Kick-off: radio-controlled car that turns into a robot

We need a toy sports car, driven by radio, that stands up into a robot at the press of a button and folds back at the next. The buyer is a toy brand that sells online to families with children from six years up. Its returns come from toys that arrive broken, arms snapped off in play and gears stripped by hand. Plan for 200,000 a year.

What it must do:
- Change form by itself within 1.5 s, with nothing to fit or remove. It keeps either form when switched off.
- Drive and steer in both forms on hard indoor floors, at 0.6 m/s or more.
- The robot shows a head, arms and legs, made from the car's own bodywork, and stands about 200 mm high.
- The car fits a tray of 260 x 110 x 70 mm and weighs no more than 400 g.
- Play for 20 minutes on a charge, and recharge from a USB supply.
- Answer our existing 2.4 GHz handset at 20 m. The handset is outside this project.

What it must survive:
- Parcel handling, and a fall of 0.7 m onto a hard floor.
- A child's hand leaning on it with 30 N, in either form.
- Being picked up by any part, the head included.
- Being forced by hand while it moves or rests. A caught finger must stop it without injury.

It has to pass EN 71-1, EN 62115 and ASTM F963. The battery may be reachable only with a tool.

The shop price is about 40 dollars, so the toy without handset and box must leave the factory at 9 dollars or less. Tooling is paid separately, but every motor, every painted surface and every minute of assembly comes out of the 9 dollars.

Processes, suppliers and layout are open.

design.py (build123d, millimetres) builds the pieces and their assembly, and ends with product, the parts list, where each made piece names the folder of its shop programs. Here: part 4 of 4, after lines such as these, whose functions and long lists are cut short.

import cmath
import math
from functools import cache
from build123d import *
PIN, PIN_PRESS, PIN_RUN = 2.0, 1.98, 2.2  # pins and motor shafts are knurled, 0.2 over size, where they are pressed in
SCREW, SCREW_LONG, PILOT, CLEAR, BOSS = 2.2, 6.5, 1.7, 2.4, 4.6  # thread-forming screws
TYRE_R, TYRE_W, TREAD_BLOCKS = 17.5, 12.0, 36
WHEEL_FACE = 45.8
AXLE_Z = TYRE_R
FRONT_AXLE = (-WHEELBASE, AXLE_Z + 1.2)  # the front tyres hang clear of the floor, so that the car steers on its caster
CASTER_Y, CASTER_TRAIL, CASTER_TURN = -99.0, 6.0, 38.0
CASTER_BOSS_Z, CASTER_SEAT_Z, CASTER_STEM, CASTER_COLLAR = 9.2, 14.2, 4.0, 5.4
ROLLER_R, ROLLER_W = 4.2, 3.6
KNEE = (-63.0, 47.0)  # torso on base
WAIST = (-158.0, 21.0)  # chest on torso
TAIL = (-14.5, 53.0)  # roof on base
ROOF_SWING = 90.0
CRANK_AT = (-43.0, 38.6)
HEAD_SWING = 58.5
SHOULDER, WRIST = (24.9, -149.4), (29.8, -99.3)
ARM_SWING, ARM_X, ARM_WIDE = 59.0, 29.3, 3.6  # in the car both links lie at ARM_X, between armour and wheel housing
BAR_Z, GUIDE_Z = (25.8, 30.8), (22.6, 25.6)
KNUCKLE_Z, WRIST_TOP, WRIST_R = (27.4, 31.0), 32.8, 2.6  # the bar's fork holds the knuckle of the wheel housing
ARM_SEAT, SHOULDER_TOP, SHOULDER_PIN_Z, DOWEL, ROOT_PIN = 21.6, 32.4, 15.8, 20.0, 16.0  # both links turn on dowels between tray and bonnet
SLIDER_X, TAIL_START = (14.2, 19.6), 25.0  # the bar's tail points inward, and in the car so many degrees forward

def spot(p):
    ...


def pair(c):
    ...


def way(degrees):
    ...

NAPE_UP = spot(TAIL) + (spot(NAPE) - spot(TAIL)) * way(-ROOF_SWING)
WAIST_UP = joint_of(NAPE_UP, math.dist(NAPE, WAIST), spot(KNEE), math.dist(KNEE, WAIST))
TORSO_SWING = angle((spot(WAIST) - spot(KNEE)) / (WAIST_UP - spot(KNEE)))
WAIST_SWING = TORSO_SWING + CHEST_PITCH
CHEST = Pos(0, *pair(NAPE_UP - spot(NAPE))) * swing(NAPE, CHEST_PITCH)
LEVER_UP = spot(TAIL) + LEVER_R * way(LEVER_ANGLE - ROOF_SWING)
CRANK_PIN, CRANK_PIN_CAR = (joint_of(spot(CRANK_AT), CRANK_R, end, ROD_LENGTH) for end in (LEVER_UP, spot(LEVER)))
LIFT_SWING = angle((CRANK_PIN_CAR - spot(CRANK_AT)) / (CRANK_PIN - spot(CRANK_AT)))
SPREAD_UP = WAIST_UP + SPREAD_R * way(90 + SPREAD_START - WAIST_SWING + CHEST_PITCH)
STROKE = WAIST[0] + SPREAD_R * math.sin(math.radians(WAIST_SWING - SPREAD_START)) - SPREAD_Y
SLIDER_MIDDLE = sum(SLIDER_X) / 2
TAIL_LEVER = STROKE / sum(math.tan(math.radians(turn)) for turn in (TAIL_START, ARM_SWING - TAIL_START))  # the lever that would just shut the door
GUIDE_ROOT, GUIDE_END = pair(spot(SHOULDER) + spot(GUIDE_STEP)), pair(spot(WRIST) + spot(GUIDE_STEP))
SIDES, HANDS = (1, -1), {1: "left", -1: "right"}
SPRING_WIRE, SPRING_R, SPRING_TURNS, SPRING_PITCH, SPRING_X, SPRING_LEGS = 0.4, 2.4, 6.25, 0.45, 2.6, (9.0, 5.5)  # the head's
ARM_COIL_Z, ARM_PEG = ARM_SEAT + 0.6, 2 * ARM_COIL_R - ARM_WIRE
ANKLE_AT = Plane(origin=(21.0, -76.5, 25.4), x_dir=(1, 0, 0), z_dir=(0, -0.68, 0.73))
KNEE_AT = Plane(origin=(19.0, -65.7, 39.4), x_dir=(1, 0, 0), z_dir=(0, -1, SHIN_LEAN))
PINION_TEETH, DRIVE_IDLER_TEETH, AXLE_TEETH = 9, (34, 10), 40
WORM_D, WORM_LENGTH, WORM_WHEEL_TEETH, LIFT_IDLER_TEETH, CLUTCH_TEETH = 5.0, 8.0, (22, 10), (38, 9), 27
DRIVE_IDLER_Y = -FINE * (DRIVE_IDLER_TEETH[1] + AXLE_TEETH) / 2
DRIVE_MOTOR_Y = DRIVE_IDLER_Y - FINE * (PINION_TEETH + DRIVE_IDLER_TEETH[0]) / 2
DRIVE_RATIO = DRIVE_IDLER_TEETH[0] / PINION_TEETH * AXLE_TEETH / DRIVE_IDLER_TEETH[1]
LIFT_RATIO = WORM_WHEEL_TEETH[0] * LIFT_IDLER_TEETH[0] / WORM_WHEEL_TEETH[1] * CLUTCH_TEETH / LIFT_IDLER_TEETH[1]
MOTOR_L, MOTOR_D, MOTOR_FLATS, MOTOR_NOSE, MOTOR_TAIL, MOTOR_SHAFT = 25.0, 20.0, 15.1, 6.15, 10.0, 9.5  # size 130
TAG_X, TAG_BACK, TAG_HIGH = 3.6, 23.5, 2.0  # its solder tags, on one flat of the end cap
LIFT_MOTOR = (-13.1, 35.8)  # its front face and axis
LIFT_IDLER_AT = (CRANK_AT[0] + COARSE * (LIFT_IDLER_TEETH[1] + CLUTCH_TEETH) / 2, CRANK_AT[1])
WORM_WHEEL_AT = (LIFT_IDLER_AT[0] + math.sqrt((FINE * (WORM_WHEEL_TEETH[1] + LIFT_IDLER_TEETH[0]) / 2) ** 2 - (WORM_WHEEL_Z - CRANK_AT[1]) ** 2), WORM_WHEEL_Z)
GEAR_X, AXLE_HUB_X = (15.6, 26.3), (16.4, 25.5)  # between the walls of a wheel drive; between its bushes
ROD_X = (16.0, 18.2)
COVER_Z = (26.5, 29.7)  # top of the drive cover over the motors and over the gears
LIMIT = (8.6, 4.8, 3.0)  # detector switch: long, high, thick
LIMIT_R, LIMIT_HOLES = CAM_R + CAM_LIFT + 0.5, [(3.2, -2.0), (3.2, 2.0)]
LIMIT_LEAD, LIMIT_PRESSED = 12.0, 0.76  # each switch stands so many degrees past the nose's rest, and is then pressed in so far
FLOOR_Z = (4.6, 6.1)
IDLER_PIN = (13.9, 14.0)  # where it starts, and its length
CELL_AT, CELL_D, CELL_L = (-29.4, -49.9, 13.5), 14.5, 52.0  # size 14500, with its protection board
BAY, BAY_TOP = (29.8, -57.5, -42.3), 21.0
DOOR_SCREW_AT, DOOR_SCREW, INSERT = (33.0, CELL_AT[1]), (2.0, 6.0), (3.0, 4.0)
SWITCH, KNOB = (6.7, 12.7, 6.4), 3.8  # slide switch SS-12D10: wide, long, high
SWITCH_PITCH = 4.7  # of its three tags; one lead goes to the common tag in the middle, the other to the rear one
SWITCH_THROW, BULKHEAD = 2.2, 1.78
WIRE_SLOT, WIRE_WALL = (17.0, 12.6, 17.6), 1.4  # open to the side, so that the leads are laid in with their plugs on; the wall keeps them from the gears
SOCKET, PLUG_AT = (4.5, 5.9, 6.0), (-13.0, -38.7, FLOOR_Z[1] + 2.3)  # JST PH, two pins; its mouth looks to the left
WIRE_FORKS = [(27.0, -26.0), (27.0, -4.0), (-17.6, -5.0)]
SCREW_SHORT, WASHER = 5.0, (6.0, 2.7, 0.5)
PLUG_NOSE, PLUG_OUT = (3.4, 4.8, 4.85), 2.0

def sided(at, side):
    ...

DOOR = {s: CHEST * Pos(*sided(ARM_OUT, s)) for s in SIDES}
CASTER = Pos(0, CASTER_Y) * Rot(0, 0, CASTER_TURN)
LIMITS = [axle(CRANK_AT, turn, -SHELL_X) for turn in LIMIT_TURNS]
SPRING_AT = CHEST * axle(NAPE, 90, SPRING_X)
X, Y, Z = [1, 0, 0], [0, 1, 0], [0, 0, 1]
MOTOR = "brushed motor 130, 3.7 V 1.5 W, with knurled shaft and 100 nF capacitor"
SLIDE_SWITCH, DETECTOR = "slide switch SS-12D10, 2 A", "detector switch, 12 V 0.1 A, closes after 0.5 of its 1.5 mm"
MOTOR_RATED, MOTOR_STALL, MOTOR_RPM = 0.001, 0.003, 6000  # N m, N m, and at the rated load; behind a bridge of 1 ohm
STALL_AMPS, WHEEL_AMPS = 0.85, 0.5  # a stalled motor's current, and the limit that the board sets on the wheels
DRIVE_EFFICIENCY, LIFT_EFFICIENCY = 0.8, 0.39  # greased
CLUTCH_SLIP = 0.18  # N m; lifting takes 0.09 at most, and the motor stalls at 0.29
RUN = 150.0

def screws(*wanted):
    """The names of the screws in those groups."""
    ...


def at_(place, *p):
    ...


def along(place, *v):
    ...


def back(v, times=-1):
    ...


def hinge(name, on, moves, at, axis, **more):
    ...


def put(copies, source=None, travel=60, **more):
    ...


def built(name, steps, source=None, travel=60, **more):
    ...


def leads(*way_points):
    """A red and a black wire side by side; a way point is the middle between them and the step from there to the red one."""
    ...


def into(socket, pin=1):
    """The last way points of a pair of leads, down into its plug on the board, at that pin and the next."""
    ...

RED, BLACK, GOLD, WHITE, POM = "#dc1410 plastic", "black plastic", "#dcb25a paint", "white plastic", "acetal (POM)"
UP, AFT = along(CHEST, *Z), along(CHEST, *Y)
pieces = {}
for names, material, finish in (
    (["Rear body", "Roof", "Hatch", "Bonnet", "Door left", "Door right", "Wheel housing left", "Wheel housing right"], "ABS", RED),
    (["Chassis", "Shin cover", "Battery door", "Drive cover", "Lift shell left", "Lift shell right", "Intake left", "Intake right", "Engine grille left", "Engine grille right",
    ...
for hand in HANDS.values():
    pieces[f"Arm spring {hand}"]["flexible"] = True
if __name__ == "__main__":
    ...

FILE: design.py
    pieces |= {
        "Screw": {"bought": f"TAPPING {SCREW}x{SCREW_LONG}"},
        "Short screw": {"bought": f"TAPPING {SCREW}x{SCREW_SHORT:g}"},
        "Caster washer": {"bought": "ISO7089 M2.5"},
        "Door screw": {"bought": "ISO7045 M{:g}x{:g}".format(*DOOR_SCREW)},
        "Insert": {"bought": f"INSERT M{DOOR_SCREW[0]:g}x{INSERT[1]:g}"},
        "Retaining washer": {"bought": "retaining washer for M2 screws, nylon", "material": "PA6", "finish": WHITE, "grams": 0.01},
        **{name: {"bought": f"ISO2338 {PIN:g}x{length:g}"} for name, length in (("Idler pin", IDLER_PIN[1]), ("Root pin", ROOT_PIN), ("Dowel", DOWEL))},
        "Motor case": {"bought": MOTOR, "material": "steel", "finish": "zinc steel", "grams": 15},
        "Motor rotor": {"bought": MOTOR, "material": "steel", "finish": "steel", "grams": 0.9},
        "Cell": {"bought": "lithium-ion cell 14500, 3.7 V 500 mAh, with protection circuit and PTC thermistor in series", "finish": "blue plastic", "grams": 19},
        "Aerial": {"bought": "aerial wire, 31 mm, for 2.4 GHz", "material": "copper", "finish": WHITE, "grams": 0.1},
        "Cell socket": {"bought": "keyed wire-to-wire socket PH, 2 pins, 2 A", "material": "PA6", "finish": WHITE, "grams": 0.2},
        "Cell plug": {"bought": "keyed plug JST PH, 2 pins, 2 A", "material": "PA6", "finish": WHITE, "grams": 0.2},
        "Power switch": {"bought": SLIDE_SWITCH, "material": "steel", "finish": "zinc steel", "grams": 1.3},
        "Switch knob": {"bought": SLIDE_SWITCH, "material": POM, "finish": BLACK, "grams": 0.1},
        "Limit switch": {"bought": DETECTOR, "material": "PA6", "finish": BLACK, "grams": 0.2},
        "Limit plunger": {"bought": DETECTOR, "material": POM, "finish": "red plastic", "grams": 0.01},
    }

    bodies = {
        "base": ["Chassis-1"],
        "caster": ["Caster fork-1", "Pivot pin-3", "Caster washer-1", "Short screw-1"],
        "roller": ["Caster roller-1"],
        "knob": ["Switch knob-1"],
        "lift rotor": ["Motor rotor-3", "Worm-1"],
        "worm wheel": ["Worm wheel-1"],
        "lift idler": ["Lift idler-1"],
        "crank": ["Crank shaft-1", "Clutch spring-1", "Clutch gear-1", "Clutch disc-1", "Crank-1", "Switch cam-1", "Rod pin-1"],
        "robot plunger": ["Limit plunger-1"],
        "car plunger": ["Limit plunger-2"],
        "lift rod": ["Lift rod-1"],
        "roof": ["Roof bracket-1", "Roof-1", "Hatch-1", "Rod pin-2", "Hinge pin-1", "Hinge pin-2", *screws("roof", "hatch")],
        "torso": ["Torso-1", "Armour-1", "Thigh plate left-1", "Thigh plate right-1", *screws("armour")],
        "chest": ["Chest tray-1", "Bonnet-1", "Lamp lens left-1", "Lamp lens right-1", "Waist pin-1", "Nape pin-1", "Head spring-1", "Dowel-3", "Dowel-4", "Root pin-1", "Root pin-2", *screws("bonnet")],
        "head": ["Head carrier-1", "Face-1", "Head back-1", *screws("head")],
    }
    joins = [
        ["Pivot pin-3", "Caster fork-1", "press"], ["Worm-1", "Motor rotor-3", "press"], ["Spoiler-1", "Rear body-1", "glue"], ["Nape pin-1", "Bonnet-1", "press"],
        ["Waist pin-1", "Chest tray-1", "press"], ["Insert-1", "Chassis-1", "press"], ["Retaining washer-1", "Door screw-1", "press"],
        ["Aerial-1", "Receiver board-1", "solder"], ["Rod pin-1", "Crank-1", "press"], ["Rod pin-2", "Roof bracket-1", "press"],
        ["Cell plug-1", "Cell socket-1", "press"],  # pushed in by hand and pulled out for charging
        *([name, "Crank shaft-1", "press"] for name in ("Clutch disc-1", "Crank-1", "Switch cam-1")),
    ]
    joints = [
        hinge("lift", "base", "crank", (0, *CRANK_AT), X, range=[0, LIFT_SWING]),
        hinge("lift idler", "base", "lift idler", (0, *LIFT_IDLER_AT), X),
        hinge("worm wheel", "base", "worm wheel", (0, *WORM_WHEEL_AT), X),
        hinge("lift rotor", "base", "lift rotor", (0, *LIFT_MOTOR), back(Y)),
        hinge("crank pin", "crank", "lift rod", (sum(ROD_X) / 2, *pair(CRANK_PIN)), X),
        hinge("roof", "base", "roof", (0, *TAIL), X, range=[0, ROOF_SWING]),
        hinge("knee", "base", "torso", (0, *KNEE), X, range=[0, TORSO_SWING]),
        hinge("waist", "torso", "chest", (0, *pair(WAIST_UP)), X, range=[-WAIST_SWING - 0.5, 0]),
        hinge("neck", "chest", "head", (0, *pair(NAPE_UP)), X, range=[0, HEAD_SWING]),
        hinge("caster", "base", "caster", (0, CASTER_Y, CASTER_SEAT_Z), Z),
        hinge("roller", "caster", "roller", at_(CASTER, 0, -CASTER_TRAIL, ROLLER_R), along(CASTER, *X)),
        {"name": "power", "type": "slide", "on": "base", "moves": "knob", "at": [0, 0, FLOOR_Z[1]], "axis": Y, "range": [0, SWITCH_THROW]},
        *({"name": name, "type": "slide", "on": "base", "moves": name, "at": at_(place, LIMIT_R, 0, -LIMIT[2] / 2), "axis": along(place, *X), "range": span}
          for name, place, span in zip(("robot plunger", "car plunger"), LIMITS, ([-LIMIT_PRESSED, 0], [0, LIMIT_PRESSED]))),
    ]
    loops = [
        {"between": ["lift rod", "roof"], "at": [sum(ROD_X) / 2, *pair(LEVER_UP)], "axis": X},
        {"between": ["roof", "chest"], "at": [0, *pair(NAPE_UP)], "axis": X},
    ]
    couples = [
        {"follows": "lift idler", "drive": "lift", "ratio": -CLUTCH_TEETH / LIFT_IDLER_TEETH[1], "between": ["Lift idler-1", "Clutch gear-1"]},
        {"follows": "worm wheel", "drive": "lift idler", "ratio": -LIFT_IDLER_TEETH[0] / WORM_WHEEL_TEETH[1], "between": ["Worm wheel-1", "Lift idler-1"]},
        {"follows": "lift rotor", "drive": "worm wheel", "ratio": WORM_WHEEL_TEETH[0], "between": ["Worm-1", "Worm wheel-1"]},
    ]
    drives = [{"joint": "lift", "by": ["Motor case-3", "Motor rotor-3"], "rated": MOTOR_RATED * LIFT_RATIO * LIFT_EFFICIENCY, "peak": CLUTCH_SLIP, "speed": 6 * MOTOR_RPM / LIFT_RATIO}]
    followers = [
        {"joint": "neck", "between": ["Head back-1", "Hatch-1"], "toward": -1},
        *({"joint": name, "between": [f"Limit plunger-{n}", "Switch cam-1"], "toward": -1} for n, name in enumerate(("robot plunger", "car plunger"), 1)),
    ]
    wheel_drives, rear_wheels, arms, tail = [], [], [], -way(TAIL_START - ARM_SWING)
    for n, (s, hand) in enumerate(HANDS.items(), 1):
        out, (housing, door, bar, spring) = back(X, s), (f"{piece} {hand}-1" for piece in ("Wheel housing", "Door", "Arm bar", "Arm spring"))
        bodies |= {
            f"{hand} rotor": [f"Motor rotor-{n}", f"Motor pinion-{n}"],
            f"{hand} idler": [f"Drive idler-{n}"],
            f"{hand} wheel": [f"Half axle-{n}", f"Axle gear-{n}", f"Rim-{n}", f"Tyre-{n}"],
            f"{hand} slider": [f"Arm slider-{n}"],
            f"{hand} arm": [bar, spring, f"Wrist pin-{n}"],
            f"{hand} guide": [f"Guide link-{n}"],
            f"{hand} door": [housing, door, f"Guide pin-{n}", *screws(f"{hand} door")],
            f"{hand} front wheel": [f"Front axle-{n}", f"Rim-{n + 2}", f"Tyre-{n + 2}"],
        }
        joins += [
            *([a, b, "press"] for a, b in (
                (f"Motor pinion-{n}", f"Motor rotor-{n}"), (f"Axle gear-{n}", f"Half axle-{n}"), (f"Rim-{n}", f"Half axle-{n}"), (f"Rim-{n + 2}", f"Front axle-{n}"),
                (f"Tyre-{n}", f"Rim-{n}"), (f"Tyre-{n + 2}", f"Rim-{n + 2}"), (f"Pivot pin-{n}", "Chassis-1"), (f"Hinge pin-{n}", "Roof bracket-1"),
                (f"Wrist pin-{n}", bar), (f"Guide pin-{n}", housing))),
            *([a, b, "glue"] for a, b in (
                (f"Ankle trim-{n}", "Shin cover-1"), (f"Knee trim-{n}", "Shin cover-1"), (f"Thigh plate {hand}-1", "Torso-1"), (f"Lamp lens {hand}-1", "Bonnet-1"),
                (f"Intake {hand}-1", "Rear body-1"), (f"Engine grille {hand}-1", "Rear body-1"), (f"Limit switch-{n}", "Lift shell right-1"))),
        ]
        joints += [
            hinge(f"{hand} wheel", "base", f"{hand} wheel", (s * WHEEL_FACE, 0, AXLE_Z), X),
            hinge(f"{hand} idler", "base", f"{hand} idler", (s * GEAR_X[0], s * DRIVE_IDLER_Y, AXLE_Z), X),
            hinge(f"{hand} rotor", "base", f"{hand} rotor", (0, s * DRIVE_MOTOR_Y, AXLE_Z), X),
            {"name": f"{hand} slider", "type": "slide", "on": "chest", "moves": f"{hand} slider", "at": at_(CHEST, s * SLIDER_MIDDLE, *WAIST), "axis": AFT, "range": [-STROKE - 0.1, 0]},
            hinge(f"{hand} shoulder", "chest", f"{hand} arm", at_(CHEST, *sided(SHOULDER, s), BAR_Z[0]), back(UP, s), range=[0, ARM_SWING + 0.1]),
            hinge(f"{hand} guide", "chest", f"{hand} guide", at_(CHEST, *sided(GUIDE_ROOT, s), GUIDE_Z[0]), back(UP, s), range=[0, ARM_SWING + 0.5]),
            hinge(f"{hand} wrist", f"{hand} arm", f"{hand} door", at_(DOOR[s], *sided(WRIST, s), KNUCKLE_Z[0]), back(UP, s), range=[-ARM_SWING - 0.5, 0]),
            hinge(f"{hand} front wheel", f"{hand} door", f"{hand} front wheel", at_(DOOR[s], s * WHEEL_FACE, *FRONT_AXLE), X),
        ]
        loops += [
            {"between": [f"{hand} slider", "torso"], "type": "slot", "at": [s * (SLIDER_X[0] + 1), *pair(SPREAD_UP)], "axis": X, "along": UP},
            {"between": [f"{hand} arm", f"{hand} slider"], "type": "slot", "at": at_(CHEST, *sided(pair(spot(SHOULDER) + TAIL_LEVER * tail / -tail.real), s), ARM_COIL_Z + 2), "axis": UP, "along": along(CHEST, *sided(pair(tail), s), 0)},
            {"between": [f"{hand} guide", f"{hand} door"], "at": at_(DOOR[s], *sided(GUIDE_END, s), GUIDE_Z[1]), "axis": UP},
        ]
        couples += [
            {"follows": f"{hand} idler", "drive": f"{hand} wheel", "ratio": -AXLE_TEETH / DRIVE_IDLER_TEETH[1], "between": [f"Drive idler-{n}", f"Axle gear-{n}"]},
            {"follows": f"{hand} rotor", "drive": f"{hand} idler", "ratio": -DRIVE_IDLER_TEETH[0] / PINION_TEETH, "between": [f"Motor pinion-{n}", f"Drive idler-{n}"]},
        ]
        drives.append({"joint": f"{hand} wheel", "by": [f"Motor case-{n}", f"Motor rotor-{n}"], "rated": MOTOR_RATED * DRIVE_RATIO * DRIVE_EFFICIENCY, "peak": MOTOR_STALL * WHEEL_AMPS / STALL_AMPS * DRIVE_RATIO * DRIVE_EFFICIENCY, "speed": 6 * MOTOR_RPM / DRIVE_RATIO})
        wheel_drives += built(f"{hand} drive", [
            put([f"Motor case-{n}", f"Motor rotor-{n}"]), put(f"Motor pinion-{n}", out),
            put(f"Drive idler-{n}", out), put(f"Idler pin-{n}", out), put(f"Axle gear-{n}", out), put(f"Half axle-{n}", out),
            put(f"Axle bush-{2 * n - 1}", back(out)), put(f"Axle bush-{2 * n}", out)], Z)
        rear_wheels += built(f"{hand} wheel", [put(f"Rim-{n}"), put(f"Tyre-{n}", back(out))], out)
        arms += [put([f"Dowel-{n + 2}", f"Root pin-{n}"], UP), *built(f"{hand} arm", [
            put(housing), put(f"Front axle-{n}", back(out)), *built(f"{hand} front wheel", [put(f"Rim-{n + 2}"), put(f"Tyre-{n + 2}", back(out))], out),
            put(f"Guide link-{n}", AFT), put(f"Guide pin-{n}", UP), *built(f"{hand} bar", [put(bar), put(spring, back(UP))], back(out)), put(f"Wrist pin-{n}", UP),
            put(door, out), put(screws(f"{hand} door"), back(out))], UP)]

    lift_gearbox = [
        put("Lift shell right-1"), put(["Dowel-1", "Dowel-2"], X), put("Lift idler-1", X),
        *built("lift motor", [put(["Motor case-3", "Motor rotor-3"]), put("Worm-1", back(Y))], X), put("Worm wheel-1", X),
        *built("clutch", [put("Crank shaft-1"), put("Clutch spring-1", X), put("Clutch gear-1", X), put("Clutch disc-1", X)], X),
        put("Lift shell left-1", X), put(screws("shell"), X), put("Switch cam-1", back(X)),
        *(put([f"Limit switch-{n}", f"Limit plunger-{n}"], back(X)) for n in (1, 2)), put("Crank-1", X), put("Lift rod-1", X), put("Rod pin-1", X),
    ]
    head = [put("Head carrier-1"), put("Face-1", back(Y)), put("Head back-1", path=[[0, 1.2, 0], [0, 0, 30]]), put(screws("head"), Y), put("Head spring-1", X)]
    roof_and_bonnet = [
        put("Roof-1"), put("Hatch-1", back(Y)), put("Roof bracket-1", back(Y)), put(screws("hatch", "roof"), back(Y)),
        *built("bonnet", [put("Bonnet-1"), put(["Lamp lens left-1", "Lamp lens right-1"], UP)], back(AFT)), *built("head", head, [0, -1, 2]), put("Nape pin-1", X),
    ]
    torso = [put("Torso-1"), put("Armour-1", back(Y)), put(screws("armour"), Y), put(["Thigh plate left-1", "Thigh plate right-1"], back(Y))]
    linkage = [
        put("Chest tray-1"), put(["Arm slider-1", "Arm slider-2"], UP), *built("torso", torso, back(UP)), put("Waist pin-1", back(X), 70),
        *arms, *built("roof and bonnet", roof_and_bonnet, UP, 160), put(screws("bonnet"), back(UP)),
    ]
    rear_body = [put("Rear body-1"), put(["Intake left-1", "Intake right-1"], back(Y)), put(["Engine grille left-1", "Engine grille right-1"], Z), put("Spoiler-1", Z)]
    order = [
        put("Chassis-1"), put("Insert-1", back(Z)),
        *built("shin", [put("Shin cover-1"), put(["Ankle trim-1", "Ankle trim-2"], list(ANKLE_AT.z_dir)), put(["Knee trim-1", "Knee trim-2"], list(KNEE_AT.z_dir))], Z), put(screws("shin"), Y),
        *built("caster", [put("Caster fork-1"), put("Caster roller-1", back(Z)), put("Pivot pin-3", along(CASTER, *X))], back(Z)), put("Caster washer-1", Z), put("Short screw-1", Z),
        put(["Power switch-1", "Switch knob-1"], Z), *wheel_drives, put("Drive cover-1", Z), put(screws("cover"), Z),
        *built("lift gearbox", lift_gearbox, Z), put(screws("foot"), Z), *built("receiver", [put("Receiver board-1"), put("Aerial-1", Z)], Z), put(screws("board"), Z),
        *rear_wheels, *built("linkage", linkage, path=[[0, 2.4, 3.6], [0, 0, 60]]), put(["Pivot pin-1", "Hinge pin-1", "Rod pin-2"], X), put(["Pivot pin-2", "Hinge pin-2"], back(X)),
        *built("rear body", rear_body, path=[[0, 0, 15], [0, 4, 6], [0, 0, 4.5], [0, 120, 0]]), put(screws("body"), back(Z)),  # last, so that the board and the gearboxes can be reached
        *built("connector", [put("Cell socket-1"), put("Cell plug-1", X)], back(Z)), put(["Cell-1", "Retaining washer-1"], back(Z)),
        put("Battery door-1", turn={"at": [-BAY[0], 0, FLOOR_Z[1]], "axis": Y, "angle": 12}, path=[[2.4, 0, -0.5], [0, 0, -30]]), put("Door screw-1", back(Z)),
    ]

    across, ahead, stacked = (0.45, 0, 0), (0, 0.45, 0), (0, 0, 0.45)
    (plug_x, plug_y, plug_z), slot_y = PLUG_AT, WIRE_SLOT[1] + 1.2
    tag_x, tag_z, lift_tag = TAG_BACK - MOTOR_L / 2, AXLE_Z - MOTOR_FLATS / 2 - TAG_HIGH, (0, LIFT_MOTOR[0] + TAG_BACK, LIFT_MOTOR[1] + MOTOR_FLATS / 2 + TAG_HIGH)
    robot_tag, car_tag = (at_(place, LIMIT_R + LIMIT[1], 0, -LIMIT[2] / 2) for place in LIMITS)

    def through_cover(lane):
        """From the floor of the motor room through the notch in its wall, and up the slot in the drive cover."""
        x, z = WIRE_SLOT[0] + 1.6 + 2.4 * lane, FLOOR_Z[1] + 3.1 - 1.1 * lane
        return [((11, slot_y + 0.6, z), ahead), ((15.4, slot_y + 0.6, z), ahead), ((x, slot_y + 0.6, z + 4), ahead), ((x, slot_y + 0.2, 22), (-0.3, 0.34, 0)), ((x, slot_y, COVER_Z[1]), back(across)), ((x, slot_y, 35), back(across))]

    product = {
        "name": "Transforming radio-controlled car robot",
        "yearly": 200000,
        "pieces": pieces,
        "bodies": bodies,
        "joins": joins,
        "joints": joints,
        "loops": loops,
        "couples": couples,
        "drives": drives,
        "stops": [
            {"joint": "neck", "at": 0, "between": ["Head carrier-1", "Bonnet-1"]},
            {"joint": "knee", "at": TORSO_SWING, "between": ["Armour-1", "Chassis-1"]},
            *({"joint": f"{hand} shoulder", "at": ARM_SWING, "between": [f"Door {hand}-1", "Bonnet-1"]} for hand in HANDS.values()),
            *({"joint": "roof", "at": end, "between": ["Roof bracket-1", "Lift shell left-1"]} for end in (0, ROOF_SWING)),
        ],
        "followers": followers,
        "bends": [[f"Arm spring {hand}-1", f"Arm slider-{n}"] for n, hand in enumerate(HANDS.values(), 1)],
        "rolls": {"along": back(Y), "wheels": [["left wheel", "Tyre-1"], ["right wheel", "Tyre-2"]]},
        "springs": [{"copy": "Head spring-1", "from": ["head", at_(SPRING_AT, SPRING_R, SPRING_LEGS[0], 0)], "to": ["chest", at_(SPRING_AT, -SPRING_LEGS[1], -SPRING_R, SPRING_PITCH * SPRING_TURNS)]}],
        # Supply: the protected cell gives 3.7 V, 2 A at most, through its flying lead (J1), a self-resetting fuse that holds 1 A and trips at 1.8 A, and the slide switch (J2), which stops everything.
        # VM, 3.7 V: two DRV8847 dual bridges of 1 A each, 1.6 A peak, for the right (J3) and left (J4) wheel motors and the lift motor (J5); the wheels rest while it lifts.
        # Shunts limit each wheel motor to 0.5 A, 0.85 W when stalled. The clutch keeps the lift motor from stalling, and the controller stops it after 3 s without a limit switch.
        # +3V0, 30 mA, from an XC6206: the 2.4 GHz radio controller, which reads the robot and car limit switches (J6).
        "cables": [
            *leads(((CELL_AT[0] + CELL_L, CELL_AT[1] + 5, 11), stacked), ((26.2, -43.4, 10), stacked), ((25.4, -39.2, 8.6), stacked), ((18, -37.4, 8), stacked), ((8, -40.6, 8), stacked), ((-2, -37.4, 8.2), (0, 0.3, 0.34)), ((plug_x + 5, plug_y, plug_z), ahead), ((plug_x + PLUG_OUT, plug_y, plug_z), ahead)),
            *leads(((plug_x - SOCKET[2], plug_y, plug_z), ahead), ((-23, plug_y, 7.6), ahead), ((-26.4, plug_y, 9.6), ahead), ((-23, plug_y, 11.7), ahead), ((-12, plug_y, 11.7), ahead), ((4, plug_y + 1.4, 11.6), ahead), ((19, plug_y, 11.4), ahead), ((24, plug_y + 0.4, 14.6), ahead),
                   ((25.6, plug_y + 0.6, 23), (-0.3, 0.34, 0)), ((26.4, -35.6, 29), back(across)), *(((*at, 31.4), back(across)) for at in WIRE_FORKS[:2]), ((26.6, 4, 33.6), back(across)), ((25.2, 12, 41), back(across)), *into("cell")),
            *leads(((0, SWITCH_PITCH / 2, FLOOR_Z[1] + SWITCH[2]), (0, -SWITCH_PITCH / 2, 0)), ((0, 7, 15), back(across)), ((0.6, 10.6, 13), back(across)), ((3.6, 13, 9.6), (-0.3, 0.34, 0)), *through_cover(0), ((17, 14.4, 41), back(across)), *into("switch")),
            *leads(((tag_x, -DRIVE_MOTOR_Y, tag_z), (0, TAG_X, 0)), ((tag_x - 3, -DRIVE_MOTOR_Y - 0.6, tag_z - 0.4), (0, 2.6, 0)), ((5, 19.4, 7.8), across), ((7, 15.6, 8.1), (0.3, 0.34, 0)), *through_cover(1), ((18.6, 14.4, 42.6), back(across)), ((8.4, 17.4, 43.4), back(across)), *into("right")),
            *leads(((-tag_x, DRIVE_MOTOR_Y, tag_z), (0, TAG_X, 0)), ((3 - tag_x, DRIVE_MOTOR_Y + 0.6, tag_z - 0.4), (0, 2.6, 0)), ((2, -18, 7), (-0.3, 0.34, 0)), ((7, -9, 7), back(across)), ((9.4, 1, 7), back(across)), ((11, 7, 7), back(across)), ((11.2, 12, 7), (-0.42, 0.16, 0)), *through_cover(2)[1:], ((19, 13.6, 44), back(across)), ((2.2, 16.6, 44.6), back(across)), *into("left")),
            *leads((lift_tag, (-TAG_X, 0, 0)), ((-0.6, lift_tag[1] + 3.4, lift_tag[2] + 0.3), (-2.4, 0, 0)), ((-6, 17, 43.4), back(across)), *into("lift")),
            *leads((robot_tag, across), ((-15, -53, 28), across), ((-18.6, -51, 30), stacked), ((-18, -40, 33), stacked), ((-17.8, -26, 35), stacked), ((-17.8, -12, 35), stacked), ((*WIRE_FORKS[2], 33), stacked), ((-17, 5, 36.6), back(across)), ((-15.6, 14, 42.6), back(across)), *into("limits")),
            *leads((car_tag, stacked), ((-13.4, -24, 39.4), stacked), ((-13.4, 4, 39.4), stacked), ((-17.6, 13, 40.6), back(across)), *into("limits", 3)),
        ],
        "order": order,
        "show": [
            {"move": {"roll": RUN, "caster": 180 - CASTER_TURN, "roller": -math.degrees(RUN / ROLLER_R)}, "seconds": 1.2},
            {"move": {"lift": LIFT_SWING}, "seconds": 1.5},
            {"move": {"roll": 0, "caster": -CASTER_TURN, "roller": -2 * math.degrees(RUN / ROLLER_R), **{f"{hand} front wheel": -math.degrees(RUN / TYRE_R) for hand in HANDS.values()}}, "seconds": 1.5},
            {"move": {"lift": 0}, "seconds": 1.5},
        ],
        "spec": {"size": [None, None, 200], "grams": 335, "volts": 3.7},
    }
